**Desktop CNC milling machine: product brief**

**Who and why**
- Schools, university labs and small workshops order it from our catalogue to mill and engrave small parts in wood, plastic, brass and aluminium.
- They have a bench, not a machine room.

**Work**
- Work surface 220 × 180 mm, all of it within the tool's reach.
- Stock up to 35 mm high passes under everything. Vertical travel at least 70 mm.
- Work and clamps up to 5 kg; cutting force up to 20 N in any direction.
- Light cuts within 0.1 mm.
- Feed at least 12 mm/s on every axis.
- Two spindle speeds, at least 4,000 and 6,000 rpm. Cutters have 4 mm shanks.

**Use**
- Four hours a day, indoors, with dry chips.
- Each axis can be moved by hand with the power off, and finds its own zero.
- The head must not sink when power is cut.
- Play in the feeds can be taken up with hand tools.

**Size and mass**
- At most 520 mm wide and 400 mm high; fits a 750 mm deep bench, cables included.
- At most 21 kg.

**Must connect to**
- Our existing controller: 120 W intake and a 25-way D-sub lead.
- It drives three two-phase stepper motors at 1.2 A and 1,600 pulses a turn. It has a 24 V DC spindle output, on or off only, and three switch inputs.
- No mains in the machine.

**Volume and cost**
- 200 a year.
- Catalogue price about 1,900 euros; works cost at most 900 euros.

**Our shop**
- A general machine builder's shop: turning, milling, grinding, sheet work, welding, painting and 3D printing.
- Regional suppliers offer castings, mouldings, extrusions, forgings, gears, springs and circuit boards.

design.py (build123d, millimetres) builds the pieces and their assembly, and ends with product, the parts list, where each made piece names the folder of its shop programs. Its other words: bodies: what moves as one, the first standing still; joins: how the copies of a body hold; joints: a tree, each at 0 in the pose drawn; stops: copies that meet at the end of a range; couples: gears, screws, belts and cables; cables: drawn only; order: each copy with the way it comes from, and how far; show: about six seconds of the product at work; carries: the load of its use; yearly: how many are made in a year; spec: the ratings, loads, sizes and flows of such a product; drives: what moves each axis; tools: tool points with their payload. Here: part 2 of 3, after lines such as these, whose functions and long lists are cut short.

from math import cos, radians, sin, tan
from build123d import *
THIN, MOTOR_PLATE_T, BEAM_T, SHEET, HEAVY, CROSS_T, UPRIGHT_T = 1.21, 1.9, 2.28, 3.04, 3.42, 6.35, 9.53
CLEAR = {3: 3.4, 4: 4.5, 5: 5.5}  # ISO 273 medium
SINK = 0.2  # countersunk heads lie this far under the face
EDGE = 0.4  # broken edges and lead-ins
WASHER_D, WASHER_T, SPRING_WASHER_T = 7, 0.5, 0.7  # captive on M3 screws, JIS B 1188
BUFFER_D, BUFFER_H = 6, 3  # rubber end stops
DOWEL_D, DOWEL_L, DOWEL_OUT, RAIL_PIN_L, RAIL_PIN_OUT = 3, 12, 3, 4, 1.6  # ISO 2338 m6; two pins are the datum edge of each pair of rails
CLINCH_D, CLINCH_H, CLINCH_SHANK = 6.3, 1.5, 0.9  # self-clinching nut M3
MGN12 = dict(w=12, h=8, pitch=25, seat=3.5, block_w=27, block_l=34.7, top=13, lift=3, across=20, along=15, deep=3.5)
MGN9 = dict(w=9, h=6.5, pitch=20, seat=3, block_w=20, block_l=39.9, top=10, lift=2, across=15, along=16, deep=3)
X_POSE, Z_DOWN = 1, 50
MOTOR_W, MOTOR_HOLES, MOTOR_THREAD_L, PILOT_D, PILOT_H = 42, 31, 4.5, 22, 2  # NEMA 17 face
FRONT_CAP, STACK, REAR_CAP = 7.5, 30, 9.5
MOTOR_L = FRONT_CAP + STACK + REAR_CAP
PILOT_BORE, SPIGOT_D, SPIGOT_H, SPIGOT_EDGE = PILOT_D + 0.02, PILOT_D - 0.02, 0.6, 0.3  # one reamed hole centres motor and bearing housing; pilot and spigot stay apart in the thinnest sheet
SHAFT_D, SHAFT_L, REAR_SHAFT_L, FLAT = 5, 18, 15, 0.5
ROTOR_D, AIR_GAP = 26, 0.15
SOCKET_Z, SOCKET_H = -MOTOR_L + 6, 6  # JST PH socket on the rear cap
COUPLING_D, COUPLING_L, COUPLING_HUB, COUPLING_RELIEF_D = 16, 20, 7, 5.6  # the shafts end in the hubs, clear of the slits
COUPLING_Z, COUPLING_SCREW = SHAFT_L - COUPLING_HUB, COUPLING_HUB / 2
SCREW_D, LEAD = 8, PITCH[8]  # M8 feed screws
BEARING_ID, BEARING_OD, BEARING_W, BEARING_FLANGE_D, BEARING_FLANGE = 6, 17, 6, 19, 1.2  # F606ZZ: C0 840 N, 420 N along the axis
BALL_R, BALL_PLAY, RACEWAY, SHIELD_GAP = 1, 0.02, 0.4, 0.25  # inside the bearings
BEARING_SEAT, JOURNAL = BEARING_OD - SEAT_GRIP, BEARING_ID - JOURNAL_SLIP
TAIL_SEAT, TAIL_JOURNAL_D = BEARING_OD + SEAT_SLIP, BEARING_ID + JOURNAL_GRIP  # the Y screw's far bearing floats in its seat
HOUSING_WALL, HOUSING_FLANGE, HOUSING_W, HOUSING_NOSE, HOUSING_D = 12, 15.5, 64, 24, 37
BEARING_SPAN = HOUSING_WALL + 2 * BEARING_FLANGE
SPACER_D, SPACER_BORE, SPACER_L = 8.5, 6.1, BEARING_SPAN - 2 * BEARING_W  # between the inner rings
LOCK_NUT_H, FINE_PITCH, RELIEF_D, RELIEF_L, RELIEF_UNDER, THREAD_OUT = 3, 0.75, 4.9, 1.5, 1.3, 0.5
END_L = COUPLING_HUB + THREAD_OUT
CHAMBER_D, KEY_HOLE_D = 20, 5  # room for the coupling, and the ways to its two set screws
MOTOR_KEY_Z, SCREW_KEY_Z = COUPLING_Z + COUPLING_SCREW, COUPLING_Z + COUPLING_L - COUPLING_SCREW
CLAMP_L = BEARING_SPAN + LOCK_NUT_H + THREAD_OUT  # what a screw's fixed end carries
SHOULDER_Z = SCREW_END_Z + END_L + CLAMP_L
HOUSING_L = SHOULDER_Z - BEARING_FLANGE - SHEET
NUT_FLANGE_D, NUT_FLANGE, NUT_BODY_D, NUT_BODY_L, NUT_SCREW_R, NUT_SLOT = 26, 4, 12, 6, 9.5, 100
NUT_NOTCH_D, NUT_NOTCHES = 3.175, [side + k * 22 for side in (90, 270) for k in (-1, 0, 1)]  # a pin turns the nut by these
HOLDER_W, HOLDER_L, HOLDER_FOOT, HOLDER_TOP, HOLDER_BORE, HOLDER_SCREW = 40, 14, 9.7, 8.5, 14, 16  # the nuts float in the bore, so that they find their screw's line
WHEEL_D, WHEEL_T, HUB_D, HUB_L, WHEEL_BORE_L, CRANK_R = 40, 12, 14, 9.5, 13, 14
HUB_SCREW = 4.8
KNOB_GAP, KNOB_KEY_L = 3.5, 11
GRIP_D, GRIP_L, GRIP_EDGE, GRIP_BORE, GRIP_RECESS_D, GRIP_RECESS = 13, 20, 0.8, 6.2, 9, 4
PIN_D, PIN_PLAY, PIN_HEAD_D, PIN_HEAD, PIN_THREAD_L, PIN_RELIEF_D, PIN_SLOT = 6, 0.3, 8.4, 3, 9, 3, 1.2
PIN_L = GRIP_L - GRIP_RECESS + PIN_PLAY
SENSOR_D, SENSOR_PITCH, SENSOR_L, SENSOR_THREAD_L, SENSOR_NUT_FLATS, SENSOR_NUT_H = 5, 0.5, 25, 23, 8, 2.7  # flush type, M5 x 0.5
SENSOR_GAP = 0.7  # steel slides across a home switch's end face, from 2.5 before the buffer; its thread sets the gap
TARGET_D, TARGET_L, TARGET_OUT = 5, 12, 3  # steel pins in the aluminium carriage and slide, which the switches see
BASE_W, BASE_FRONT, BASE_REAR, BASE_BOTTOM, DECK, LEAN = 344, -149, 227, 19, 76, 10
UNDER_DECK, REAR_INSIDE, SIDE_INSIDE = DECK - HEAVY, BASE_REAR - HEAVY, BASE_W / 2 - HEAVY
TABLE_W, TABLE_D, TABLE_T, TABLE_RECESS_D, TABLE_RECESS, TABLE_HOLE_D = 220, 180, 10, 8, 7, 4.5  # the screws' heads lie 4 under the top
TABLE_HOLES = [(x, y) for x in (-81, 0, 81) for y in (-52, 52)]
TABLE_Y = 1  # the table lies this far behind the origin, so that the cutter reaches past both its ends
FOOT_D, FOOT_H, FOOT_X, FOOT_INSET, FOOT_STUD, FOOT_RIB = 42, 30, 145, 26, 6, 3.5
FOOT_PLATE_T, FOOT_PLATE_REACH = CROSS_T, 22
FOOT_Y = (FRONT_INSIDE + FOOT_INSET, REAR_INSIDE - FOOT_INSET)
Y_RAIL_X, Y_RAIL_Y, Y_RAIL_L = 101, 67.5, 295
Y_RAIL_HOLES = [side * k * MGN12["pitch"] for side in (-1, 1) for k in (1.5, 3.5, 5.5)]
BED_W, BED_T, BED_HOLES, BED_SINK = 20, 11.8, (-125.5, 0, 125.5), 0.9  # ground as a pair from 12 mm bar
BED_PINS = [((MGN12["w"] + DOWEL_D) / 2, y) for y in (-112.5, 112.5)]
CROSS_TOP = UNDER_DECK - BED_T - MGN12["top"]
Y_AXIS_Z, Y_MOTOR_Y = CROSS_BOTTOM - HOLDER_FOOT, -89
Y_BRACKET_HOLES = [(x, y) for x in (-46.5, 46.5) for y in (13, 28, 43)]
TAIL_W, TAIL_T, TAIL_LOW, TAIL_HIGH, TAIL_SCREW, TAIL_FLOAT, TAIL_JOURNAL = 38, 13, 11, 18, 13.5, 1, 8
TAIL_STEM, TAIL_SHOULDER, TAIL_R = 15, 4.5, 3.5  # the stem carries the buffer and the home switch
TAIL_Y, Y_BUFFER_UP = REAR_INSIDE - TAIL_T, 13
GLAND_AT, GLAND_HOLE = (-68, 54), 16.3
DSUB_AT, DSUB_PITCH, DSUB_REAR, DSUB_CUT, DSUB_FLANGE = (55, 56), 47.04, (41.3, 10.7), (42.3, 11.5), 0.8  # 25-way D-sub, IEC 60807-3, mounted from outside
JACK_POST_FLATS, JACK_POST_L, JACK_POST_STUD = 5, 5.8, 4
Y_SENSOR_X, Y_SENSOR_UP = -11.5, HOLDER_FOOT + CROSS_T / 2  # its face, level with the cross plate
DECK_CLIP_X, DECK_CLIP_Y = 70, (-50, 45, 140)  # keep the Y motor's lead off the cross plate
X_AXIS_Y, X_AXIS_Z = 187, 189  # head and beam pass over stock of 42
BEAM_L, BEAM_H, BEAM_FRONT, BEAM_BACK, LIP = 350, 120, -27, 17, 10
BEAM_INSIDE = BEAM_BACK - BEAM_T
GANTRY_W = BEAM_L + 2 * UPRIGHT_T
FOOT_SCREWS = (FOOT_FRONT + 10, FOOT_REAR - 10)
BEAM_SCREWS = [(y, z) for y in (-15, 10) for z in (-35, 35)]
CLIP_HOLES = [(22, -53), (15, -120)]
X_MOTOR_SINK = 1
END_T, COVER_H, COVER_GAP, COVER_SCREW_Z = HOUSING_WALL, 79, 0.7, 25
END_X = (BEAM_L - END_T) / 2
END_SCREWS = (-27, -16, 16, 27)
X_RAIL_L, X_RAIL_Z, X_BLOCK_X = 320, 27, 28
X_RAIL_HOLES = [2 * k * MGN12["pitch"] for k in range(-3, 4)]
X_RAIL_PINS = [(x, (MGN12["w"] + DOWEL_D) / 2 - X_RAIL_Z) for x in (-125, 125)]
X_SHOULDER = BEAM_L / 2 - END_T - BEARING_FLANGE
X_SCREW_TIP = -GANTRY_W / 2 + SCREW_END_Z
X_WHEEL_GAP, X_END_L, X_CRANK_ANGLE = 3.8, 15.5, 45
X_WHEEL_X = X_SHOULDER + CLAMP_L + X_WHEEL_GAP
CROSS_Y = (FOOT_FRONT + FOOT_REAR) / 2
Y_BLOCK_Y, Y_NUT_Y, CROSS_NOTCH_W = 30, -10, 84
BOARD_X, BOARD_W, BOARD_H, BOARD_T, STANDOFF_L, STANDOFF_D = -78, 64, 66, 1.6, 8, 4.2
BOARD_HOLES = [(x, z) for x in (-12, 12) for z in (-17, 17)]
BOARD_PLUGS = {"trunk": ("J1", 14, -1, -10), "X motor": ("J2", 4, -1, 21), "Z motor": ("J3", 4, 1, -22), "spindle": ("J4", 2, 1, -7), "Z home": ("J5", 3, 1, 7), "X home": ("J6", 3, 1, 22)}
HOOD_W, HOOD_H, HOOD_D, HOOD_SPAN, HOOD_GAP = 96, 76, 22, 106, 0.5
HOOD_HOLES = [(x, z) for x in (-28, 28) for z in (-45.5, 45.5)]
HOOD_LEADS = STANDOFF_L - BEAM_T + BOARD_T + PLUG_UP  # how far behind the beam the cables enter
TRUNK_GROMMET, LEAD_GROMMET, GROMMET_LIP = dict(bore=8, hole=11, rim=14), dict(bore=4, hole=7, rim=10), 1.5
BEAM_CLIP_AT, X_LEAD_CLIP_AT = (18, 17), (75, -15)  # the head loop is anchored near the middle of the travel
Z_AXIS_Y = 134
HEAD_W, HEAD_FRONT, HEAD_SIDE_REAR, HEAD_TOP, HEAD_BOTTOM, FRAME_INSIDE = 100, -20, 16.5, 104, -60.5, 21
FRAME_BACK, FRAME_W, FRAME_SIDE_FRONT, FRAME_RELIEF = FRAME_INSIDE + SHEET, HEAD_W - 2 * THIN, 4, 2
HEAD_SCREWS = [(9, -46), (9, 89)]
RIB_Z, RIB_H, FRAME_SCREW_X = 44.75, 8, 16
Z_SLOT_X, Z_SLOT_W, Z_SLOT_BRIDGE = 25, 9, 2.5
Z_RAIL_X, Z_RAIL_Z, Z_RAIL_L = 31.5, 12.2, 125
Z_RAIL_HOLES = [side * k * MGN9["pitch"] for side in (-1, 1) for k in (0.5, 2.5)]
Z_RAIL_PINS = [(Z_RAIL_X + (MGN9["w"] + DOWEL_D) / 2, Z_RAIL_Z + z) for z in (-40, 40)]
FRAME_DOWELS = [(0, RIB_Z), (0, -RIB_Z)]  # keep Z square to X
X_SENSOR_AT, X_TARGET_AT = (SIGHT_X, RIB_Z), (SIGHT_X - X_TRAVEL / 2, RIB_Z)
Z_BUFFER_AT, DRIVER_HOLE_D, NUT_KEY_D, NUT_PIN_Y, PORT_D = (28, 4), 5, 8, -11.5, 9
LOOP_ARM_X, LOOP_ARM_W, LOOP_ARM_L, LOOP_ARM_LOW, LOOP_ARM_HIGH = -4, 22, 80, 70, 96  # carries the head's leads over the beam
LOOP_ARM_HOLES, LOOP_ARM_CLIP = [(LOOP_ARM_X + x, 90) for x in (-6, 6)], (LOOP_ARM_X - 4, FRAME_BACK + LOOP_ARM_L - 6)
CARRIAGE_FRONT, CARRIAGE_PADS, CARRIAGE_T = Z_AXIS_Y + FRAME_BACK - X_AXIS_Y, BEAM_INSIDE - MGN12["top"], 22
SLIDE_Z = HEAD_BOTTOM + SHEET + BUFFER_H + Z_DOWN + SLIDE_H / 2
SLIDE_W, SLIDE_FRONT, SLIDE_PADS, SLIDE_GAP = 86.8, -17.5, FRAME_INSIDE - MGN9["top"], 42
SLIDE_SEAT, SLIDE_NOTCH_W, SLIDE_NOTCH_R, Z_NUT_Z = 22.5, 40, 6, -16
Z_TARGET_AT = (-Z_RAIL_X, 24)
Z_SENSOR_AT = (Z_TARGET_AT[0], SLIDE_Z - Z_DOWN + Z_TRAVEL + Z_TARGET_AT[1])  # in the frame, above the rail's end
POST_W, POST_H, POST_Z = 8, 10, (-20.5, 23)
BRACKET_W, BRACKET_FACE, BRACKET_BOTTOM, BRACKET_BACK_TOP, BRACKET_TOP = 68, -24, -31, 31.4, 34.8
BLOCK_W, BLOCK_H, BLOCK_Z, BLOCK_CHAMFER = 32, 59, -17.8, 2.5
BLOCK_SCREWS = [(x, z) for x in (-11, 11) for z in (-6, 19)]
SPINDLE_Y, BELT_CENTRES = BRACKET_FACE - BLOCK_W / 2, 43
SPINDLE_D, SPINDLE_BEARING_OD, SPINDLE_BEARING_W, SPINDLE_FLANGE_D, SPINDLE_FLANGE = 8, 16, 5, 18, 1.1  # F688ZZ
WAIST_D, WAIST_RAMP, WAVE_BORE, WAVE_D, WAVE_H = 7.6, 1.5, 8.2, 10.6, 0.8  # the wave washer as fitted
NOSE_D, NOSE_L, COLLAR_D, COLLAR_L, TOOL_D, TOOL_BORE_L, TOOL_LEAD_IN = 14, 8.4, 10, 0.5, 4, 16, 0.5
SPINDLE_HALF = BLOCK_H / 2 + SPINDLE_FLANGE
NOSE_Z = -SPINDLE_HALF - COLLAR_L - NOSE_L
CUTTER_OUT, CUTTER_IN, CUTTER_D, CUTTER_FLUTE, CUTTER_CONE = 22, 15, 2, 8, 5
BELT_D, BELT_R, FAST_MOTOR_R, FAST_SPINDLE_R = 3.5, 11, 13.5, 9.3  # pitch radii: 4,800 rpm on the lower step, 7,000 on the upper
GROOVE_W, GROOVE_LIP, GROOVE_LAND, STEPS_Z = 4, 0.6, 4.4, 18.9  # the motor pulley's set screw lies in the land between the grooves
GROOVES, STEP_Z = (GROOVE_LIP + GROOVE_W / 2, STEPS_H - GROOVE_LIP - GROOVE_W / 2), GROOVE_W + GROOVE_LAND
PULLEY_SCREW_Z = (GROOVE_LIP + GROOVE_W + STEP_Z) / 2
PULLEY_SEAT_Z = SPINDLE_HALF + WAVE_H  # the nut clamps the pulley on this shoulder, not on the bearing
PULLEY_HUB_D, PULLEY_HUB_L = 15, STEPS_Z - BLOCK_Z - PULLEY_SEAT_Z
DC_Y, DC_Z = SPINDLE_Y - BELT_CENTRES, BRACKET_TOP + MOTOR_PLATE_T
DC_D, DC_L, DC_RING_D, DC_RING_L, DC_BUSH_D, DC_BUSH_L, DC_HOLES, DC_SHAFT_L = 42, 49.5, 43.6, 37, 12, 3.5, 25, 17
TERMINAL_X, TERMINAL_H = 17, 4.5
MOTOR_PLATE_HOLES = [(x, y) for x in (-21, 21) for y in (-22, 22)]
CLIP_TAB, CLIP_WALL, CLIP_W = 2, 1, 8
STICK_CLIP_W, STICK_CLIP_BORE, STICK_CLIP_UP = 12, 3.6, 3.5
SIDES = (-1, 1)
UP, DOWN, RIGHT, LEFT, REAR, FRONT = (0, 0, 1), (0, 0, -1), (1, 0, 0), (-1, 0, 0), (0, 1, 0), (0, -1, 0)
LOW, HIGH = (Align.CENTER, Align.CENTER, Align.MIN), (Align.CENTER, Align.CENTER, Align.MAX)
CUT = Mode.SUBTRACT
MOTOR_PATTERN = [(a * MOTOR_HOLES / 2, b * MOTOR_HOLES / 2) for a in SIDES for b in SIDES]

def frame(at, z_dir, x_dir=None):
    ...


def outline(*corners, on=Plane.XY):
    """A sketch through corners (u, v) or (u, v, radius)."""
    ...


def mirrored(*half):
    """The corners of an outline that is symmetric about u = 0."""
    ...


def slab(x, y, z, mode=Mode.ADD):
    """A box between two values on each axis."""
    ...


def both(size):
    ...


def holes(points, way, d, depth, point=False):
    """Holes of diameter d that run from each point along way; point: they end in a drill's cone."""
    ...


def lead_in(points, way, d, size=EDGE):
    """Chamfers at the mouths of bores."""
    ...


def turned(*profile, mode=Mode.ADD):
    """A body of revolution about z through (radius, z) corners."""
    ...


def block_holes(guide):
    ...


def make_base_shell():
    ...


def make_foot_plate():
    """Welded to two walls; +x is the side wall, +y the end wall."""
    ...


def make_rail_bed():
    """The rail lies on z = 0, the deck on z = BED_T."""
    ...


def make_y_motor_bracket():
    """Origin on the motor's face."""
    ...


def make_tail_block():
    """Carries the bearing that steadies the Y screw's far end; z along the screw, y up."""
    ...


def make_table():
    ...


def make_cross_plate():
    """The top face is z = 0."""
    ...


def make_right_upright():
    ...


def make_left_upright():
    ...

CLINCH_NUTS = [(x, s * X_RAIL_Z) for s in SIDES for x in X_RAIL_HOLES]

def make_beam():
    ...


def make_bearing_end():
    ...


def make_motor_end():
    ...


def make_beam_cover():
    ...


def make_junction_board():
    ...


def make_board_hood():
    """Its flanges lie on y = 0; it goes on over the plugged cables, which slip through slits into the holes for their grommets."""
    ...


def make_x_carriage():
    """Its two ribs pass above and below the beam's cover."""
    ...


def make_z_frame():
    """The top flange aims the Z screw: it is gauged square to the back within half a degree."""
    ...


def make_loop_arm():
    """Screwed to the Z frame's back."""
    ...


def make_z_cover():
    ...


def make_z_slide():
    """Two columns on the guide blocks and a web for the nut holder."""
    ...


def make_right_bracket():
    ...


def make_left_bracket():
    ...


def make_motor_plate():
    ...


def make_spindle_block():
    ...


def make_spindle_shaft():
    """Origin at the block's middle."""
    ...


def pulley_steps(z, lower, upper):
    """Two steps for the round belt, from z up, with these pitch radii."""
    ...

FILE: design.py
def make_motor_pulley():
    with BuildPart() as pulley:
        pulley_steps(0, BELT_R, FAST_MOTOR_R)
        Hole(SHAFT_D / 2)
        holes([(0, 0, PULLEY_SCREW_Z)], RIGHT, 3, FAST_MOTOR_R)
    return pulley.part


def make_spindle_pulley():
    """Its collar sits on the shaft's shoulder and presses the wave washer."""
    with BuildPart() as pulley:
        turned((0, 0), (WAVE_D / 2, 0), (WAVE_D / 2, COLLAR_L), (PULLEY_HUB_D / 2, COLLAR_L), (PULLEY_HUB_D / 2, PULLEY_HUB_L), (0, PULLEY_HUB_L))
        pulley_steps(PULLEY_HUB_L, BELT_R, FAST_SPINDLE_R)
        Hole(BEARING_ID / 2)
        lead_in([(0, 0, 0)], UP, BEARING_ID, SPIGOT_EDGE)
        holes([(0, 0, (COLLAR_L + PULLEY_HUB_L) / 2)], RIGHT, 3, PULLEY_HUB_D / 2)
    return pulley.part


# ================================================================ feed drives
def make_bearing_housing():
    """Stands on the plate that carries the motor (z = 0); the screw's fixed bearings sit in its nose."""
    with BuildPart() as housing:
        Box(HOUSING_W, HOUSING_D, HOUSING_FLANGE, align=LOW)
        Box(HOUSING_NOSE, HOUSING_D, HOUSING_L, align=LOW)
        turned((0, -SPIGOT_H), (SPIGOT_D / 2 - SPIGOT_EDGE, -SPIGOT_H), (SPIGOT_D / 2, SPIGOT_EDGE - SPIGOT_H), (SPIGOT_D / 2, 0), (0, 0))
        holes([(0, 0, -SPIGOT_H)], UP, CHAMBER_D, SPIGOT_H + HOUSING_L - HOUSING_WALL)
        Hole(BEARING_SEAT / 2)
        lead_in([(0, 0, HOUSING_L)], DOWN, BEARING_SEAT)
        lead_in([(0, 0, HOUSING_L - HOUSING_WALL)], UP, BEARING_SEAT)
        holes([(x, y, 0) for x, y in MOTOR_PATTERN], UP, CLEAR[3], HOUSING_FLANGE)
        holes([(HOUSING_NOSE / 2, 0, SCREW_KEY_Z - SHEET)], LEFT, KEY_HOLE_D, HOUSING_NOSE)
        holes([(0, HOUSING_D / 2, MOTOR_KEY_Z - SHEET)], FRONT, KEY_HOLE_D, HOUSING_D / 2)
    return housing.part


def fixed_end(end_l):
    """Profile of a screw's fixed end, from its tip to the shoulder at z = 0: shaft end, M6 x 0.75, relief, journal."""
    crest, seat, journal, thread = BEARING_ID / 2, JOURNAL / 2, RELIEF_UNDER - BEARING_SPAN, -CLAMP_L
    tip = thread - end_l
    return [(0, tip), (SHAFT_D / 2 - EDGE, tip), (SHAFT_D / 2, tip + EDGE), (SHAFT_D / 2, thread), (crest, thread + 0.5), (crest, journal - RELIEF_L), (RELIEF_D / 2, journal - RELIEF_L),
            (RELIEF_D / 2, journal), (seat, journal), (seat, 0), (SCREW_D / 2 - 0.2, 0), (SCREW_D / 2, 0.2)]


def free_end(z, d, length):
    """Profile of a screw's other end, from where the thread stops."""
    return [(SCREW_D / 2, z - 0.7), (SCREW_D / 2 - 0.7, z), (d / 2, z), (d / 2, z + length - EDGE), (d / 2 - EDGE, z + length), (0, z + length)]


X_THREAD_L = X_SHOULDER - X_SCREW_TIP - END_L
Y_THREAD_L = TAIL_Y - BEARING_FLANGE - TAIL_FLOAT - Y_MOTOR_Y - SHOULDER_Z
Z_THREAD_L = HEAD_TOP - SHOULDER_Z - HEAD_BOTTOM - SHEET - BUFFER_H
SCREW_PROFILES = {
    "X": fixed_end(X_END_L) + free_end(X_THREAD_L, SHAFT_D, END_L),
    "Y": fixed_end(END_L) + free_end(Y_THREAD_L, TAIL_JOURNAL_D, TAIL_JOURNAL),
    "Z": fixed_end(END_L) + [(SCREW_D / 2, Z_THREAD_L - 0.8), (SCREW_D / 2 - 0.8, Z_THREAD_L), (0, Z_THREAD_L)],
}
FIXED_END_CORNERS, FLAT_L = len(fixed_end(END_L)), {"X": 10, "Y": 6.5, "Z": 6.5}
SCREW_FLATS = {axis: [(p[0][1], p[0][1] + FLAT_L[axis])] + [(p[-1][1] - FLAT_L["Y"], p[-1][1])] * (axis == "X") for axis, p in SCREW_PROFILES.items()}


def make_feed_screw(axis):
    with BuildPart() as screw:
        turned(*SCREW_PROFILES[axis])
        for span in SCREW_FLATS[axis]:
            slab((SHAFT_D / 2 - FLAT, SHAFT_D / 2), both(SHAFT_D), span, CUT)
    return screw.part


def make_x_feed_screw():
    return make_feed_screw("X")


def make_y_feed_screw():
    return make_feed_screw("Y")


def make_z_feed_screw():
    return make_feed_screw("Z")


def make_bearing_spacer():
    """Ground to the gap that its pair of bearings leaves, less 0.01: that is the preload, and the nut clamps the inner rings solid."""
    with BuildPart() as spacer:
        Cylinder(SPACER_D / 2, SPACER_L, align=LOW)
        Hole(SPACER_BORE / 2)
    return spacer.part


def make_feed_nut():
    """Turned in its slots against its partner until the backlash is gone; the pair's slots and a half turn reach any setting."""
    with BuildPart() as nut:
        turned((0, -NUT_BODY_L), (NUT_BODY_D / 2 - EDGE, -NUT_BODY_L), (NUT_BODY_D / 2, EDGE - NUT_BODY_L), (NUT_BODY_D / 2, 0), (NUT_FLANGE_D / 2, 0), (NUT_FLANGE_D / 2, NUT_FLANGE), (0, NUT_FLANGE))
        Hole(SCREW_D / 2)
        with BuildSketch():
            for angle in (0, 180):
                SlotArc(Edge.make_circle(NUT_SCREW_R, start_angle=angle - NUT_SLOT / 2, end_angle=angle + NUT_SLOT / 2), CLEAR[3])
            with Locations(*[Rot(0, 0, angle) * Pos(NUT_FLANGE_D / 2, 0) for angle in NUT_NOTCHES]):
                Circle(NUT_NOTCH_D / 2)
        extrude(amount=NUT_FLANGE, mode=CUT)
    return nut.part


def make_nut_holder():
    """z along the screw; it stands on y = -HOLDER_FOOT."""
    with BuildPart() as holder:
        slab(both(HOLDER_W), (-HOLDER_FOOT, HOLDER_TOP), both(HOLDER_L))
        Hole(HOLDER_BORE / 2)
        with GridLocations(2 * NUT_SCREW_R, 0, 2, 1):
            Hole(1.5)
        holes([(s * HOLDER_SCREW, HOLDER_TOP, 0) for s in SIDES], FRONT, CLEAR[4], HOLDER_FOOT + HOLDER_TOP)
    return holder.part


def wheel_rim(z):
    r = WHEEL_D / 2
    return [(r - EDGE, z), (r, z + EDGE), (r, z + WHEEL_T - EDGE), (r - EDGE, z + WHEEL_T), (0, z + WHEEL_T)]


def make_hand_wheel():
    """The rim is finely knurled."""
    with BuildPart() as wheel:
        turned((0, 0), (HUB_D / 2 - EDGE, 0), (HUB_D / 2, EDGE), (HUB_D / 2, HUB_L), *wheel_rim(HUB_L))
        holes([(0, 0, 0)], UP, SHAFT_D, WHEEL_BORE_L, point=True)
        holes([(0, 0, HUB_SCREW)], RIGHT, 3, HUB_D / 2)
        holes([(CRANK_R, 0, HUB_L)], UP, 4, WHEEL_T)
    return wheel.part


def make_knob():
    with BuildPart() as knob:
        turned((0, 0), *wheel_rim(0))
        Hole(SHAFT_D / 2)
        holes([(0, 0, WHEEL_T / 2)], RIGHT, 3, WHEEL_D / 2)
        holes([(WHEEL_D / 2, 0, WHEEL_T / 2)], LEFT, CLEAR[3], KNOB_KEY_L, point=True)
    return knob.part


def make_grip():
    r = GRIP_D / 2
    with BuildPart() as grip:
        turned((GRIP_BORE / 2, 0), (r, 0), (r, GRIP_L - GRIP_EDGE), (r - GRIP_EDGE, GRIP_L), (GRIP_RECESS_D / 2, GRIP_L), (GRIP_RECESS_D / 2, GRIP_L - GRIP_RECESS), (GRIP_BORE / 2, GRIP_L - GRIP_RECESS))
    return grip.part


def make_grip_pin():
    """Its shoulder is z = 0; it goes in with thread lock."""
    head, top = PIN_HEAD_D / 2, PIN_L + PIN_HEAD
    with BuildPart() as pin:
        turned((0, -PIN_THREAD_L), (1.5, -PIN_THREAD_L), (2, 0.5 - PIN_THREAD_L), (2, -RELIEF_L), (PIN_RELIEF_D / 2, -RELIEF_L), (PIN_RELIEF_D / 2, 0), (PIN_D / 2, 0), (PIN_D / 2, PIN_L), (head, PIN_L), (head, top - EDGE), (head - EDGE, top), (0, top))
        slab(both(PIN_SLOT), both(PIN_HEAD_D), (top - PIN_SLOT, top), CUT)
    return pin.part


# ================================================================ bought parts
def cross_recess(points, size):
    for x, y, z in points:
        for u, v in ((size, size / 4), (size / 4, size)):
            slab((x - u / 2, x + u / 2), (y - v / 2, y + v / 2), (z - size / 2.5, z + size / 2.5), CUT)


def make_stepper_front_cap():
    with BuildPart() as cap:
        with BuildSketch():
            RectangleRounded(MOTOR_W, MOTOR_W, 4.5)
        extrude(amount=-FRONT_CAP)
        Cylinder(PILOT_D / 2, PILOT_H, align=LOW)
        Hole(SHAFT_D / 2 + 0.02)
        holes([(x, y, 0) for x, y in MOTOR_PATTERN], DOWN, 3, MOTOR_THREAD_L)
    return cap.part


def make_stepper_stator():
    with BuildPart() as stator:
        with BuildSketch(Plane.XY.offset(-FRONT_CAP)) as lamination:
            Rectangle(MOTOR_W, MOTOR_W)
            chamfer(lamination.vertices(), 4)
            Circle(ROTOR_D / 2 + AIR_GAP, mode=CUT)
            with PolarLocations(MOTOR_W / 2, 4):
                Rectangle(0.4, 1, mode=CUT)
        extrude(amount=-STACK)
    return stator.part


def make_stepper_rear_cap():
    with BuildPart() as cap:
        with BuildSketch(Plane.XY.offset(-MOTOR_L)):
            RectangleRounded(MOTOR_W, MOTOR_W, 4.5)
        extrude(amount=REAR_CAP)
        chamfer(cap.edges().group_by(Axis.Z)[0], 0.6)
        Hole(SHAFT_D / 2 + 0.02)
        ties = [(x, y, -MOTOR_L) for x, y in MOTOR_PATTERN]
        holes(ties, UP, 6.6, 2.5)
        with Locations(*[(x, y, z + 0.3) for x, y, z in ties]):
            Cylinder(2.75, 2.2, align=LOW)
        cross_recess(ties, 3.2)
    return cap.part


def make_stepper_socket():
    with BuildPart() as socket:
        slab(both(16), (-MOTOR_W / 2, -MOTOR_W / 2 - SOCKET_H), (SOCKET_Z - 3.5, SOCKET_Z + 3.5))
        slab(both(13), (-MOTOR_W / 2 - SOCKET_H + 1.5, -MOTOR_W / 2 - SOCKET_H), (SOCKET_Z - 2.3, SOCKET_Z + 2.3), CUT)
        slab(both(20), (-MOTOR_W / 2, -MOTOR_W / 2 - SOCKET_H), (SOCKET_Z - 4.5, SOCKET_Z - 3.5))  # the little board that it stands on
    return socket.part


def make_stepper_rotor(rear=REAR_SHAFT_L):
    r, tail = SHAFT_D / 2, -MOTOR_L - rear
    with BuildPart() as rotor:
        turned((0, tail), (r, tail), (r, 0.1 - FRONT_CAP - STACK), (ROTOR_D / 2, 0.1 - FRONT_CAP - STACK), (ROTOR_D / 2, -FRONT_CAP - 0.1), (r, -FRONT_CAP - 0.1), (r, SHAFT_L), (0, SHAFT_L))
        slab((r - FLAT, r), both(SHAFT_D), (SHAFT_L - 15, SHAFT_L), CUT)
        if rear:
            slab(both(SHAFT_D), (r - FLAT, r), (tail, tail + rear - 3), CUT)
    return rotor.part


def make_single_shaft_rotor():
    return make_stepper_rotor(0)


def make_coupling():
    with BuildPart() as coupling:
        Cylinder(COUPLING_D / 2, COUPLING_L, align=LOW)
        Hole(SHAFT_D / 2)
        holes([(0, 0, COUPLING_HUB)], UP, COUPLING_RELIEF_D, COUPLING_L - 2 * COUPLING_HUB)
        holes([(0, 0, z) for z in (COUPLING_SCREW, COUPLING_L - COUPLING_SCREW)], RIGHT, 3, COUPLING_D / 2)
        for k, s in enumerate((1, -1, 1, -1)):
            z = COUPLING_L / 2 + 1.5 * (k - 1.5)
            slab(both(COUPLING_D), (-s * 4.5, s * COUPLING_D / 2), (z - 0.25, z + 0.25), CUT)
    return coupling.part


def make_inner_ring(bore, d, width):
    with BuildPart() as ring:
        turned((bore / 2, 0), (d / 2, 0), (d / 2, width), (bore / 2, width))
        with Locations((0, 0, width / 2)):
            Torus(d / 2 + BALL_R - RACEWAY, BALL_R + BALL_PLAY, mode=CUT)
    return ring.part


def make_outer_ring(bore, d, width, flange_d, flange):
    """With its shields, which lie a little under the faces; the flange lies on z = 0."""
    lip, sunk = d / 2 - 1, 0.3
    with BuildPart() as ring:
        turned((bore / 2, sunk), (lip, sunk), (lip, 0), (flange_d / 2, 0), (flange_d / 2, flange), (d / 2, flange), (d / 2, width - 0.2), (d / 2 - 0.2, width), (lip, width), (lip, width - sunk), (bore / 2, width - sunk))
        with Locations((0, 0, width / 2)):  # the balls, as one ring
            Torus(bore / 2 - SHIELD_GAP + BALL_R - RACEWAY, BALL_R)
    return ring.part


def make_wave_washer():
    """Drawn flat at its fitted height; free, its waves stand 1.5 high"""
    with BuildPart() as washer:
        Cylinder(WAVE_D / 2, WAVE_H, align=LOW)
        Hole(WAVE_BORE / 2)
    return washer.part


def make_pin(d, length):
    r, edge = d / 2, d / 10
    with BuildPart() as pin:
        turned((0, 0), (r - edge, 0), (r, edge), (r, length - edge), (r - edge, length), (0, length))
    return pin.part


def make_clinch_nut():
    with BuildPart() as nut:
        Cylinder(CLINCH_D / 2, CLINCH_H, align=LOW)
        Cylinder(STANDOFF_D / 2, CLINCH_SHANK, align=HIGH)
        Hole(1.5)
    return nut.part


def rail_holes(guide, length):
    count = int((length - 15) // guide["pitch"]) + 1
    return [(k - (count - 1) / 2) * guide["pitch"] for k in range(count)]


def make_rail(guide, length):
    """Lies on z = 0, along y."""
    with BuildPart() as rail:
        Box(guide["w"], length, guide["h"], align=LOW)
        for s in SIDES:
            slab((s * guide["w"] / 2, s * (guide["w"] / 2 - 0.8)), both(length), (guide["h"] - 3, guide["h"] - 1.4), CUT)
        with Locations(*[(0, y, guide["h"]) for y in rail_holes(guide, length)]):
            CounterBoreHole(1.75, 3, guide["h"] - guide["seat"])
    return rail.part


def make_guide_block(guide):
    half, length = guide["w"] / 2, both(guide["block_l"])
    with BuildPart() as block:
        slab(both(guide["block_w"]), length, (guide["lift"], guide["top"]))
        slab(both(guide["w"] + 0.04), length, (0, guide["h"] + 0.3), CUT)
        for s in SIDES:
            slab((s * (half + 0.02), s * (half - 0.78)), length, (guide["h"] - 2.98, guide["h"] - 1.42))
        holes([(u, v, guide["top"]) for u, v in block_holes(guide)], DOWN, 3, guide["deep"])
    return block.part


def make_dc_motor_can():
    """Its face is z = 0; the shaft points down."""
    r, ring = DC_D / 2, DC_RING_D / 2
    with BuildPart() as can:
        turned((0, 0), (r, 0, 1.5), (r, 2), (ring, 2), (ring, DC_RING_L), (r, DC_RING_L), (r, DC_L, 0.6), (0, DC_L))
        holes([(0, 0, 5)], UP, 30.6, DC_L - 10)
        Hole(DC_BUSH_D / 2)
        holes([(0, s * DC_HOLES / 2, 0) for s in SIDES], UP, 3, 5)
        with PolarLocations(r, 4, 45):
            with Locations((0, 0, DC_L)):
                Box(2, 3, 2, mode=CUT)
        with BuildSketch(Plane.XZ):
            with Locations(*[(s * TERMINAL_X, DC_L + TERMINAL_H / 2 - 1) for s in SIDES]):
                SlotOverall(TERMINAL_H + 2, 3, rotation=90)
            with Locations(*[(s * TERMINAL_X, DC_L + TERMINAL_H - 1.7) for s in SIDES]):
                Circle(0.7, mode=CUT)
        extrude(amount=0.25, both=True)
    return can.part


def make_dc_motor_bush():
    with BuildPart() as bush:
        turned((SHAFT_D / 2 + 0.02, -5), (DC_BUSH_D / 2, -5), (DC_BUSH_D / 2, DC_BUSH_L, 0.6), (SHAFT_D / 2 + 0.02, DC_BUSH_L))
    return bush.part


def make_dc_motor_rotor():
    r = SHAFT_D / 2
    with BuildPart() as rotor:
        turned((0, -DC_SHAFT_L), (r, -DC_SHAFT_L), (r, 5.1), (5, 5.1), (5, 8), (15, 8), (15, 34), (5, 34), (5, DC_L - 5.1), (r, DC_L - 5.1), (r, DC_L + 2), (0, DC_L + 2))
        slab((r - FLAT, r), both(SHAFT_D), (-DC_SHAFT_L, -5), CUT)
    return rotor.part


def make_belt():
    with BuildPart() as belt:
        for s in SIDES:
            with BuildSketch(Plane.XZ.offset(-s * BELT_CENTRES / 2)):
                with Locations((s * BELT_R, 0)):
                    Circle(BELT_D / 2)
            revolve(axis=Axis((0, s * BELT_CENTRES / 2, 0), UP), revolution_arc=180)
        with BuildSketch(Plane.XZ):
            with GridLocations(2 * BELT_R, 0, 2, 1):
                Circle(BELT_D / 2)
        extrude(amount=BELT_CENTRES / 2, both=True)
    return belt.part


def make_cutter():
    """The spindle's nose is z = 0."""
    flutes = CUTTER_FLUTE - CUTTER_OUT
    with BuildPart() as cutter:
        turned((0, -CUTTER_OUT), (CUTTER_D / 2, -CUTTER_OUT), (CUTTER_D / 2, flutes), (TOOL_D / 2, flutes + CUTTER_CONE), (TOOL_D / 2, CUTTER_IN), (0, CUTTER_IN))
        for s in SIDES:
            slab((0, s), (s * 0.3, s), (-CUTTER_OUT, flutes - 2), CUT)
    return cutter.part


def make_foot():
    r = FOOT_D / 2
    grooves = [(r - u, z + v) for z in (k * FOOT_RIB + 2.5 for k in range(1, 8)) for u, v in ((0, -0.6), (0.7, 0), (0, 0.6))]
    with BuildPart() as foot:
        turned((0, 0), (r - 2.5, 0), (r, 3), *grooves, (r, FOOT_H), (FOOT_STUD / 2, FOOT_H), (FOOT_STUD / 2, FOOT_H + 6), (0, FOOT_H + 6))
    return foot.part


def make_buffer():
    with BuildPart() as buffer:
        Cone(BUFFER_D / 2 - 0.5, BUFFER_D / 2, BUFFER_H, align=HIGH)
    return buffer.part

def make_sensor():
    """Its sensing face is z = 0; the lead leaves at the tail."""
    r = SENSOR_D / 2
    with BuildPart() as sensor:
        turned((0, 0), (r - 0.3, 0), (r, 0.3), (r, SENSOR_THREAD_L), (r - 0.5, SENSOR_THREAD_L), (r - 0.5, SENSOR_L), (0, SENSOR_L))
    return sensor.part


def make_dsub():
    """Its flange lies on z = 0, with the solder cups below."""
    with BuildPart() as socket:
        with BuildSketch():
            RectangleRounded(53, 12.5, 1)
            with GridLocations(DSUB_PITCH, 0, 2, 1):
                Circle(1.6, mode=CUT)
        extrude(amount=DSUB_FLANGE)
        extrude(outline(*mirrored((19.4, 4, 2), (18, -4, 2))), 6.8)
        with BuildSketch():
            RectangleRounded(*DSUB_REAR, 2.5)
        extrude(amount=-4.5)
        slab(both(35), both(4), (-9, -4.5))
        holes([(2.76 * (k - (n - 1) / 2), y, 6.8) for n, y in ((13, 1.42), (12, -1.42)) for k in range(n)], DOWN, 1.1, 4)
    return socket.part


def make_gland():
    with BuildPart() as gland:
        turned((0, -11.5), (8, -11.5), (8, 0), (7.6, 0), (7.6, 5.5), (10.6, 5.5), (10.6, 19), (7.6, 25), (0, 25))
        with BuildSketch():
            RegularPolygon(9.5, 6, major_radius=False)
        extrude(amount=3.5)
        Hole(4.05)
    return gland.part


def make_jack_post():
    with BuildPart() as post:
        with BuildSketch():
            RegularPolygon(JACK_POST_FLATS / 2, 6, major_radius=False, rotation=30)
        extrude(amount=JACK_POST_L)
        Cylinder(1.5, JACK_POST_STUD, align=HIGH)
        holes([(0, 0, JACK_POST_L)], DOWN, 2.84, JACK_POST_L - 1.5)  # 4-40 UNC, for the plug's screws
    return post.part


def make_clip(bore, reach):
    """Lies on z = 0, with its screw at the origin; the cable runs along y."""
    with BuildPart() as clip:
        with BuildSketch(Plane.XZ):
            with Locations((reach / 2 - CLIP_W / 4, CLIP_TAB / 2)):
                Rectangle(reach + CLIP_W / 2, CLIP_TAB)
            with Locations((reach, bore / 2 + CLIP_WALL)):
                Circle(bore / 2 + CLIP_WALL)
                Circle(bore / 2, mode=CUT)
        extrude(amount=CLIP_W / 2, both=True)
        Hole(CLEAR[3] / 2)
    return clip.part


def make_stick_clip():
    """Sticks to z = 0; the cable runs along y."""
    with BuildPart() as clip:
        Box(STICK_CLIP_W, STICK_CLIP_W, 1.5, align=LOW)
        with BuildSketch(Plane.XZ):
            with Locations((0, STICK_CLIP_UP)):
                Circle(STICK_CLIP_BORE / 2 + CLIP_WALL)
                Circle(STICK_CLIP_BORE / 2, mode=CUT)
        extrude(amount=CLIP_W / 2, both=True)
    return clip.part


def make_grommet(bore, hole, rim):
    """The sheet lies from z = 0 to THIN."""
    low, high = -GROMMET_LIP, THIN + GROMMET_LIP
    with BuildPart() as grommet:
        turned((bore / 2, low), (rim / 2, low, 1), (rim / 2, 0), (hole / 2, 0), (hole / 2, THIN), (rim / 2, THIN), (rim / 2, high, 1), (bore / 2, high))
    return grommet.part


def make_standoff():
    with BuildPart() as standoff:
        Cylinder(STANDOFF_D / 2, STANDOFF_L, align=LOW)
        Hole(1.5)
    return standoff.part


HEX_KEY = {3: 2.5, 4: 3, 5: 4}


def hex_socket(size, z, depth):
    with BuildSketch(Plane.XY.offset(z)) as socket:
        RegularPolygon(size / 2, 6, major_radius=False)
    extrude(socket.sketch, -depth, mode=CUT)


def shank(d, length):
    return [(0, -length), (0.38 * d, -length), (d / 2, 0.12 * d - length)]


def make_cap_screw(d, length):
    head = {3: 5.5, 4: 7, 5: 8.5}[d] / 2
    with BuildPart() as screw:
        turned(*shank(d, length), (d / 2, 0), (head, 0), (head, 0.9 * d), (head - 0.1 * d, d), (0, d))
        hex_socket(HEX_KEY[d], d, 0.55 * d)
    return screw.part


def make_button_screw(d, length):
    head, high = 0.95 * d, 0.55 * d
    with BuildPart() as screw:
        turned(*shank(d, length), (d / 2, 0), (head, 0), (head, 0.15 * high), (0.9 * head, 0.4 * high), (0.65 * head, 0.78 * high), (0.41 * head, high), (0, high))
        hex_socket(HEX_KEY[d] - 0.5, high, 0.6 * high)
    return screw.part


def make_countersunk_screw(d, length):
    with BuildPart() as screw:
        turned(*shank(d, length), (d / 2, -0.62 * d), (1.12 * d, 0), (0, 0))
        hex_socket(HEX_KEY[d] - 0.5, 0, 0.44 * d)
    return screw.part


def make_truss_screw(d, length):
    with BuildPart() as screw:
        turned(*shank(d, length), (d / 2, 0), (3.45, 0), (3.45, 0.4), (2.2, 1.9, 3), (0, 1.9))
        cross_recess([(0, 0, 1.9)], 3.4)
    return screw.part


SET_SCREW_L = 4


def make_set_screw(d, length):
    with BuildPart() as screw:
        turned(*shank(d, length), (d / 2, 0), (0, 0))
        hex_socket(1.5, 0, 1.5)
    return screw.part


SPRUNG, WASHERED = "socket cap screw with captive spring washer", "socket cap screw with captive spring and plain washers"
LOW_WASHERED, SOFT_TIP = "button head screw with captive spring and plain washers", "socket set screw with brass tip"
CAPTIVE = {SPRUNG: SPRING_WASHER_T, WASHERED: SPRING_WASHER_T + WASHER_T, LOW_WASHERED: SPRING_WASHER_T + WASHER_T}


def make_washer_screw(kind, length):
    """An M3 screw whose captive washers bear on z = 0."""
    stack = CAPTIVE[kind]
    with BuildPart() as screw:
        with Locations((0, 0, stack)):
            add((make_button_screw if kind == LOW_WASHERED else make_cap_screw)(3, length))
            Cylinder(2.7, SPRING_WASHER_T, align=HIGH)
        if kind != SPRUNG:
            Cylinder(WASHER_D / 2, WASHER_T, align=LOW)
    return screw.part


def make_thin_nut(d, across_flats, high):
    with BuildPart() as nut:
        with BuildSketch():
            RegularPolygon(across_flats / 2, 6, major_radius=False)
            Circle(d / 2, mode=CUT)
        extrude(amount=high)
    return nut.part


# ================================================================ places
GANTRY = Pos(0, X_AXIS_Y, X_AXIS_Z)
CARRIAGE = GANTRY * Pos(X_POSE, 0, 0)
HEAD = Pos(X_POSE, Z_AXIS_Y, X_AXIS_Z)
SLIDE = HEAD * Pos(0, 0, SLIDE_Z)
SPINDLE = SLIDE * Pos(0, SPINDLE_Y, BLOCK_Z)
DC_MOTOR = SLIDE * Pos(0, DC_Y, DC_Z)
CROSS = Pos(0, X_AXIS_Y, CROSS_TOP)
BOARD = GANTRY * frame((BOARD_X, BEAM_INSIDE + STANDOFF_L, 0), REAR, RIGHT)
X_CRANK = (0, -sin(radians(X_CRANK_ANGLE)), -cos(radians(X_CRANK_ANGLE)))

# Whatever all three feed drives have is listed in the order Y, X, Z.
MOTORS = [frame((0, Y_MOTOR_Y, Y_AXIS_Z), REAR, RIGHT), GANTRY * frame((-GANTRY_W / 2, 0, 0), RIGHT, REAR), HEAD * frame((0, 0, HEAD_TOP), DOWN, RIGHT)]
ROTORS = [MOTORS[0], GANTRY * frame((-GANTRY_W / 2, 0, 0), RIGHT, X_CRANK), MOTORS[2] * Rot(0, 0, 180)]
SCREWS = [ROTORS[0] * Pos(0, 0, SHOULDER_Z), GANTRY * frame((X_SHOULDER, 0, 0), LEFT, X_CRANK), ROTORS[2] * Pos(0, 0, SHOULDER_Z)]
HOLDERS = [frame((0, X_AXIS_Y + Y_NUT_Y, Y_AXIS_Z), REAR, RIGHT), CARRIAGE * frame((0, 0, 0), LEFT, UP), SLIDE * Pos(0, 0, Z_NUT_Z)]
FLIP = Rot(180, 0, 0)
TAIL = frame((0, TAIL_Y, Y_AXIS_Z), FRONT, RIGHT)
SCREW_BEARINGS = [*(p for at in SCREWS for p in (at * FLIP, at * Pos(0, 0, -BEARING_SPAN))), TAIL * Pos(0, 0, BEARING_FLANGE + TAIL_FLOAT) * FLIP]
SPINDLE_BEARINGS = [SPINDLE * Pos(0, 0, -SPINDLE_HALF), SPINDLE * Pos(0, 0, SPINDLE_HALF) * FLIP]
NUTS = [at * side * Pos(0, 0, HOLDER_L / 2) for at in HOLDERS for side in (Rot(0, 0, 0), FLIP)]
WHEELS = [frame((0, Y_MOTOR_Y - MOTOR_L - 4.5, Y_AXIS_Z), FRONT, DOWN), GANTRY * frame((X_WHEEL_X, 0, 0), RIGHT, X_CRANK)]
GRIPS = [at * Pos(CRANK_R, 0, HUB_L + WHEEL_T) for at in WHEELS]
KNOB = HEAD * frame((0, 0, HEAD_TOP + MOTOR_L + KNOB_GAP), UP, REAR)
Y_RAILS = [frame((s * Y_RAIL_X, Y_RAIL_Y, UNDER_DECK - BED_T), DOWN, RIGHT) for s in SIDES]
Y_BLOCKS = [frame((s * Y_RAIL_X, X_AXIS_Y + CROSS_Y + k * Y_BLOCK_Y, UNDER_DECK - BED_T), DOWN, RIGHT) for s in SIDES for k in SIDES]
X_RAILS = [GANTRY * frame((0, BEAM_INSIDE, s * X_RAIL_Z), FRONT, UP) for s in SIDES]
X_BLOCKS = [CARRIAGE * frame((k * X_BLOCK_X, BEAM_INSIDE, s * X_RAIL_Z), FRONT, UP) for s in SIDES for k in SIDES]
Z_RAILS = [HEAD * frame((s * Z_RAIL_X, FRAME_INSIDE, Z_RAIL_Z), FRONT, RIGHT) for s in SIDES]
Z_BLOCKS = [SLIDE * frame((s * Z_RAIL_X, FRAME_INSIDE, 0), FRONT, RIGHT) for s in SIDES]
SENSORS = [TAIL * frame((Y_SENSOR_X, Y_SENSOR_UP, -TAIL_T / 2), RIGHT), GANTRY * frame((X_SENSOR_AT[0], CARRIAGE_PADS + TARGET_OUT + SENSOR_GAP, X_SENSOR_AT[1]), REAR),
           HEAD * frame((Z_SENSOR_AT[0], SLIDE_PADS + TARGET_OUT + SENSOR_GAP, Z_SENSOR_AT[1]), REAR)]
SENSOR_NUTS = [TAIL * frame((TAIL_STEM / 2, Y_SENSOR_UP, -TAIL_T / 2), RIGHT), GANTRY * frame((X_SENSOR_AT[0], BEAM_BACK, X_SENSOR_AT[1]), REAR), HEAD * frame((Z_SENSOR_AT[0], FRAME_BACK, Z_SENSOR_AT[1]), REAR)]
TARGETS = [at * frame((x, pads + TARGET_OUT, z), FRONT) for at, pads, (x, z) in ((CARRIAGE, CARRIAGE_PADS, X_TARGET_AT), (SLIDE, SLIDE_PADS, Z_TARGET_AT))]
DOWELS = [*(frame((x - Y_RAIL_X, Y_RAIL_Y + y, UNDER_DECK - BED_T - RAIL_PIN_OUT), UP) for x, y in BED_PINS), *(CROSS * Pos(s * (GANTRY_W - UPRIGHT_T) / 2, CROSS_Y, -DOWEL_OUT) for s in SIDES),
          *(CARRIAGE * frame((x, CARRIAGE_FRONT - DOWEL_OUT, z), REAR) for x, z in FRAME_DOWELS)]
RAIL_PINS = [at * frame((x, face - RAIL_PIN_OUT, z), REAR) for at, face, pins in ((GANTRY, BEAM_INSIDE, X_RAIL_PINS), (HEAD, FRAME_INSIDE, Z_RAIL_PINS)) for x, z in pins]
CLIPS = [*(GANTRY * frame((-GANTRY_W / 2, y, z), LEFT, REAR) for y, z in CLIP_HOLES), HEAD * Pos(*LOOP_ARM_CLIP, LOOP_ARM_LOW + SHEET),
         GANTRY * frame((BEAM_CLIP_AT[0], BEAM_BACK, BEAM_CLIP_AT[1]), REAR, DOWN)]
CLIPPED_HOLE = MOTOR_PLATE_HOLES[1]
SPINDLE_LEAD_CLIP = DC_MOTOR * frame((*CLIPPED_HOLE, 0), UP, REAR)
STICK_CLIPS = [*(frame((DECK_CLIP_X, y, UNDER_DECK), DOWN, RIGHT) for y in DECK_CLIP_Y), GANTRY * frame((X_LEAD_CLIP_AT[0], BEAM_BACK, X_LEAD_CLIP_AT[1]), REAR, UP)]
GROMMETS = [GANTRY * frame((BOARD_X + edge * (HOOD_W / 2 - THIN), BEAM_BACK + HOOD_LEADS, -place), (edge, 0, 0)) for _, _, edge, place in BOARD_PLUGS.values()]
BUFFERS = [frame((0, Y_MOTOR_Y + SHEET + HOUSING_L, Y_AXIS_Z + Y_BUFFER_UP), FRONT), frame((0, TAIL_Y, Y_AXIS_Z + Y_BUFFER_UP), REAR),
           *(GANTRY * frame((s * (BEAM_L / 2 - END_T), -4, X_RAIL_Z), (s, 0, 0)) for s in SIDES),
           *(HEAD * frame((s * Z_BUFFER_AT[0], Z_BUFFER_AT[1], z), way) for z, way in ((HEAD_BOTTOM + SHEET, DOWN), (HEAD_TOP - SHEET - HOUSING_FLANGE, UP)) for s in SIDES)]
FOOT_PLATES = [frame((s * FOOT_X, y, FOOT_H + FOOT_PLATE_T / 2), (0, 0, s * k), (s, 0, 0)) for s in SIDES for k, y in zip(SIDES, FOOT_Y)]
GLAND = frame((GLAND_AT[0], BASE_REAR, GLAND_AT[1]), REAR, RIGHT)
DSUB = frame((DSUB_AT[0], BASE_REAR, DSUB_AT[1]), REAR, LEFT)
MOTOR_PULLEY = SLIDE * frame((0, DC_Y, STEPS_Z), UP, REAR)
SPINDLE_TURN = SPINDLE * Rot(0, 0, 180)
SPINDLE_PULLEY = SPINDLE_TURN * Pos(0, 0, PULLEY_SEAT_Z)


def heads(at, points, way):
    """Screws whose heads bear at these points of a frame and look along way."""
    return [at * frame(p, way) for p in points]


def set_screw(at, z, tip):
    """A set screw along a frame's +x, with its tip at this radius."""
    return at * frame((tip + SET_SCREW_L, 0, z), RIGHT)


def on_rails(rails, guide, places):
    return [at * Pos(0, y, guide["seat"]) for at in rails for y in places]


def on_blocks(blocks, guide, grip):
    return [at * Pos(u, v, guide["top"] + grip) for at in blocks for u, v in block_holes(guide)]


BASE, SHAFT_FLAT = Pos(0, 0, 0), SHAFT_D / 2 - FLAT
FASTENERS = {  # name: kind, thread, length, places
    "Bed screw": ("ISO10642", 3, 14, heads(BASE, [(s * Y_RAIL_X, Y_RAIL_Y + y, UNDER_DECK - BED_T + BED_SINK) for s in SIDES for y in BED_HOLES], DOWN)),
    "Y rail screw": ("ISO4762", 3, 10, on_rails(Y_RAILS, MGN12, Y_RAIL_HOLES)),
    "Y block screw": (SPRUNG, 3, 10, on_blocks(Y_BLOCKS, MGN12, CROSS_T)),
    "Y bracket screw, thread lock": ("ISO4762", 3, 6, heads(BASE, [(x, Y_MOTOR_Y + y, UNDER_DECK - SHEET) for x, y in Y_BRACKET_HOLES], DOWN)),
    "Tail screw": ("ISO7380", 4, 10, heads(BASE, [(s * TAIL_SCREW, BASE_REAR, Y_AXIS_Z) for s in SIDES], REAR)),
    "Table screw, thread lock": (LOW_WASHERED, 3, 8, [Pos(x, y + TABLE_Y, DECK + TABLE_T - TABLE_RECESS) for x, y in TABLE_HOLES]),
    "Foot screw": ("ISO4762", 5, 16, heads(CROSS, [(s * (GANTRY_W - UPRIGHT_T) / 2, y, -CROSS_T) for s in SIDES for y in FOOT_SCREWS], DOWN)),
    "Upright screw": ("ISO10642", 4, 20, [p for s in SIDES for p in heads(GANTRY, [(s * (GANTRY_W / 2 - SINK), y, z) for y, z in BEAM_SCREWS], (s, 0, 0))]),
    "Beam screw, thread lock": ("ISO7380", 4, 10, heads(GANTRY, [(s * END_X, BEAM_BACK, z) for s in SIDES for z in END_SCREWS], REAR)),
    "X motor screw": ("ISO10642", 3, 12, [MOTORS[1] * Pos(x, y, UPRIGHT_T - X_MOTOR_SINK) for x, y in MOTOR_PATTERN]),
    "X rail screw": (SPRUNG, 3, 8, on_rails(X_RAILS, MGN12, X_RAIL_HOLES)),
    "X block screw": ("ISO4762", 3, 25, on_blocks(X_BLOCKS, MGN12, CARRIAGE_T)),
    "Frame screw, thread lock": ("ISO4762", 4, 10, heads(HEAD, [(k * FRAME_SCREW_X, FRAME_INSIDE, s * RIB_Z) for s in SIDES for k in SIDES], FRONT)),
    "Z rail screw": ("ISO4762", 3, 6, on_rails(Z_RAILS, MGN9, Z_RAIL_HOLES)),
    "Z block screw": ("ISO4762", 3, 25, on_blocks(Z_BLOCKS, MGN9, SLIDE_SEAT)),  # 2.5 deep: the blocks' holes take no more
    "Motor screw": ("ISO4762", 3, 22, [at * Pos(x, y, SHEET + HOUSING_FLANGE) for at in MOTORS[::2] for x, y in MOTOR_PATTERN]),
    "Holder screw": ("ISO4762", 4, 25, [p for at in HOLDERS for p in heads(at, [(s * HOLDER_SCREW, HOLDER_TOP, 0) for s in SIDES], REAR)]),
    "Nut screw": (WASHERED, 3, 10, [at * Pos(s * NUT_SCREW_R, 0, NUT_FLANGE) for at in NUTS for s in SIDES]),
    "Loop arm screw, thread lock": ("ISO7380", 3, 6, heads(HEAD, [(x, FRAME_BACK + SHEET, z) for x, z in LOOP_ARM_HOLES], REAR)),
    "Bracket screw, thread lock": ("ISO7380", 4, 10, heads(SLIDE, [(s * Z_SLOT_X, BRACKET_FACE, z) for s in SIDES for z in POST_Z], FRONT)),
    "Spindle block screw": ("ISO4762", 4, 35, heads(SPINDLE, [(x, -BLOCK_W / 2, z) for x, z in BLOCK_SCREWS], FRONT)),  # four turns in the bracket, with no room behind it for more
    "Motor plate screw": (SPRUNG, 3, 6, [DC_MOTOR * Pos(*hole, 0) for hole in MOTOR_PLATE_HOLES if hole != CLIPPED_HOLE]),
    "Lead clip screw": (SPRUNG, 3, 8, [SPINDLE_LEAD_CLIP * Pos(0, 0, CLIP_TAB)]),
    "Spindle motor screw, thread lock": ("ISO7380", 3, 6, heads(DC_MOTOR, [(0, s * DC_HOLES / 2, -MOTOR_PLATE_T) for s in SIDES], DOWN)),
    "Beam cover screw": ("truss", 3, 5, heads(GANTRY, [(s * END_X, BEAM_FRONT, k * COVER_SCREW_Z) for s in SIDES for k in SIDES], FRONT)),
    "Z cover screw": ("truss", 3, 5, [p for s in SIDES for p in heads(HEAD, [(s * HEAD_W / 2, y, z) for y, z in HEAD_SCREWS], (s, 0, 0))]),
    "Board screw": ("ISO7380", 3, 6, [BOARD * Pos(x, y, BOARD_T) for x, y in BOARD_HOLES]),
    "Hood screw": ("truss", 3, 5, heads(GANTRY, [(BOARD_X + x, BEAM_BACK + THIN, z) for x, z in HOOD_HOLES], REAR)),
    "Clip screw": ("ISO7380", 3, 5, [at * Pos(0, 0, CLIP_TAB) for at in CLIPS]),
    "Coupling set screw, thread lock": ("ISO4026", 3, SET_SCREW_L, [set_screw(at, z, SHAFT_FLAT) for at in ROTORS for z in (MOTOR_KEY_Z, SCREW_KEY_Z)]),
    "Handle set screw, thread lock": ("ISO4026", 3, SET_SCREW_L, [*(set_screw(at, HUB_SCREW, SHAFT_FLAT) for at in WHEELS), set_screw(KNOB, WHEEL_T / 2, SHAFT_FLAT)]),
    "Pulley set screw, thread lock": ("ISO4026", 3, SET_SCREW_L, [set_screw(MOTOR_PULLEY, PULLEY_SCREW_Z, SHAFT_FLAT), set_screw(SPINDLE_PULLEY, (COLLAR_L + PULLEY_HUB_L) / 2, BEARING_ID / 2 - FLAT)]),
    "Bearing set screw": (SOFT_TIP, 3, SET_SCREW_L, [set_screw(SPINDLE, s * (BLOCK_H - SPINDLE_BEARING_W) / 2, SPINDLE_BEARING_OD / 2) for s in SIDES]),
    "Tool set screw": ("ISO4026", 3, SET_SCREW_L, [set_screw(SPINDLE_TURN, NOSE_Z + NOSE_L / 2, TOOL_D / 2)]),
}


def placed(piece, places):
    return [at * piece for at in places]


def fasteners(name):
    kind, d, length, places = FASTENERS[name]
    makers = {"ISO4762": make_cap_screw, "ISO7380": make_button_screw, "ISO10642": make_countersunk_screw, "ISO4026": make_set_screw, SOFT_TIP: make_set_screw, "truss": make_truss_screw}
    return placed(make_washer_screw(kind, length) if kind in CAPTIVE else makers[kind](d, length), places)


if __name__ == "__main__":
    assembly = Compound(children=[
        BASE * make_base_shell(),  # Base shell-1
        *placed(make_foot_plate(), FOOT_PLATES),  # Foot plate
        *placed(make_foot(), [Pos(s * FOOT_X, y, 0) for s in SIDES for y in FOOT_Y]),  # Foot
        *placed(make_rail_bed(), [Pos(s * Y_RAIL_X, Y_RAIL_Y, UNDER_DECK - BED_T) for s in SIDES]),  # Rail bed
        *placed(make_rail(MGN12, Y_RAIL_L), Y_RAILS),  # Y rail
        *placed(make_guide_block(MGN12), Y_BLOCKS),  # Y guide block
        Pos(0, Y_MOTOR_Y, Y_AXIS_Z) * make_y_motor_bracket(),  # Y motor bracket-1
        TAIL * make_tail_block(),  # Tail block-1
        Pos(0, TABLE_Y, DECK) * make_table(),  # Table-1
        DSUB * make_dsub(),  # Controller socket-1
        *placed(make_jack_post(), [DSUB * Pos(s * DSUB_PITCH / 2, 0, DSUB_FLANGE) for s in SIDES]),  # Jack post
        GLAND * make_gland(),  # Cable gland-1
        GLAND * Pos(0, 0, -HEAVY) * FLIP * make_thin_nut(16, 22, 5),  # Gland nut-1
        CROSS * make_cross_plate(),  # Cross plate-1
        GANTRY * Pos(-BEAM_L / 2, 0, 0) * make_left_upright(),  # Left upright-1
        GANTRY * Pos(BEAM_L / 2, 0, 0) * make_right_upright(),  # Right upright-1
        GANTRY * make_beam(),  # Beam-1
        GANTRY * Pos(-END_X, 0, 0) * make_motor_end(),  # Beam motor end-1
        GANTRY * Pos(END_X, 0, 0) * make_bearing_end(),  # Beam bearing end-1
        GANTRY * frame((0, BEAM_FRONT, 0), REAR, RIGHT) * make_beam_cover(),  # Beam cover-1
        *placed(make_rail(MGN12, X_RAIL_L), X_RAILS),  # X rail
        *placed(make_guide_block(MGN12), X_BLOCKS),  # X guide block
        *placed(make_clinch_nut(), heads(GANTRY, [(x, BEAM_BACK, z) for x, z in CLINCH_NUTS], REAR)),  # Clinch nut
        *placed(make_standoff(), [BOARD * Pos(x, y, -STANDOFF_L) for x, y in BOARD_HOLES]),  # Standoff
        BOARD * make_junction_board(),  # Junction board-1
        GANTRY * Pos(BOARD_X, BEAM_BACK, 0) * make_board_hood(),  # Board hood-1
        CARRIAGE * make_x_carriage(),  # X carriage-1
        HEAD * make_z_frame(),  # Z frame-1
        HEAD * make_z_cover(),  # Z cover-1
        HEAD * make_loop_arm(),  # Loop arm-1
        *placed(make_rail(MGN9, Z_RAIL_L), Z_RAILS),  # Z rail
        *placed(make_guide_block(MGN9), Z_BLOCKS),  # Z guide block
        SLIDE * make_z_slide(),  # Z slide-1
        SLIDE * make_left_bracket(),  # Left spindle bracket-1
        SLIDE * make_right_bracket(),  # Right spindle bracket-1
        SPINDLE * make_spindle_block(),  # Spindle block-1
        SPINDLE_TURN * make_spindle_shaft(),  # Spindle shaft-1
        *placed(make_inner_ring(SPINDLE_D, 10.6, SPINDLE_BEARING_W), SPINDLE_BEARINGS),  # Spindle bearing inner ring
        *placed(make_outer_ring(11.1, SPINDLE_BEARING_OD, SPINDLE_BEARING_W, SPINDLE_FLANGE_D, SPINDLE_FLANGE), SPINDLE_BEARINGS),  # Spindle bearing outer ring
        SPINDLE * Pos(0, 0, SPINDLE_HALF) * make_wave_washer(),  # Wave washer-1
        SPINDLE_PULLEY * make_spindle_pulley(),  # Spindle pulley-1
        SPINDLE_TURN * Pos(0, 0, NOSE_Z) * make_cutter(),  # Cutter-1
        DC_MOTOR * Pos(0, 0, -MOTOR_PLATE_T) * make_motor_plate(),  # Motor plate-1
        DC_MOTOR * make_dc_motor_can(),  # Spindle motor can-1
        *placed(make_dc_motor_bush(), [DC_MOTOR * FLIP, DC_MOTOR * Pos(0, 0, DC_L)]),  # Spindle motor bush
        DC_MOTOR * Rot(0, 0, 90) * make_dc_motor_rotor(),  # Spindle motor rotor-1
        MOTOR_PULLEY * make_motor_pulley(),  # Motor pulley-1
        SLIDE * Pos(0, SPINDLE_Y - BELT_CENTRES / 2, STEPS_Z + GROOVES[0]) * make_belt(),  # Belt-1
        *placed(make_stepper_front_cap(), MOTORS),  # Stepper front cap
        *placed(make_stepper_stator(), MOTORS),  # Stepper stator
        *placed(make_stepper_rear_cap(), MOTORS),  # Stepper rear cap
        *placed(make_stepper_socket(), MOTORS),  # Stepper socket
        *placed(make_stepper_rotor(), ROTORS[::2]),  # Stepper rotor
        ROTORS[1] * make_single_shaft_rotor(),  # X stepper rotor-1
        *placed(make_coupling(), [at * Pos(0, 0, COUPLING_Z) for at in ROTORS]),  # Coupling
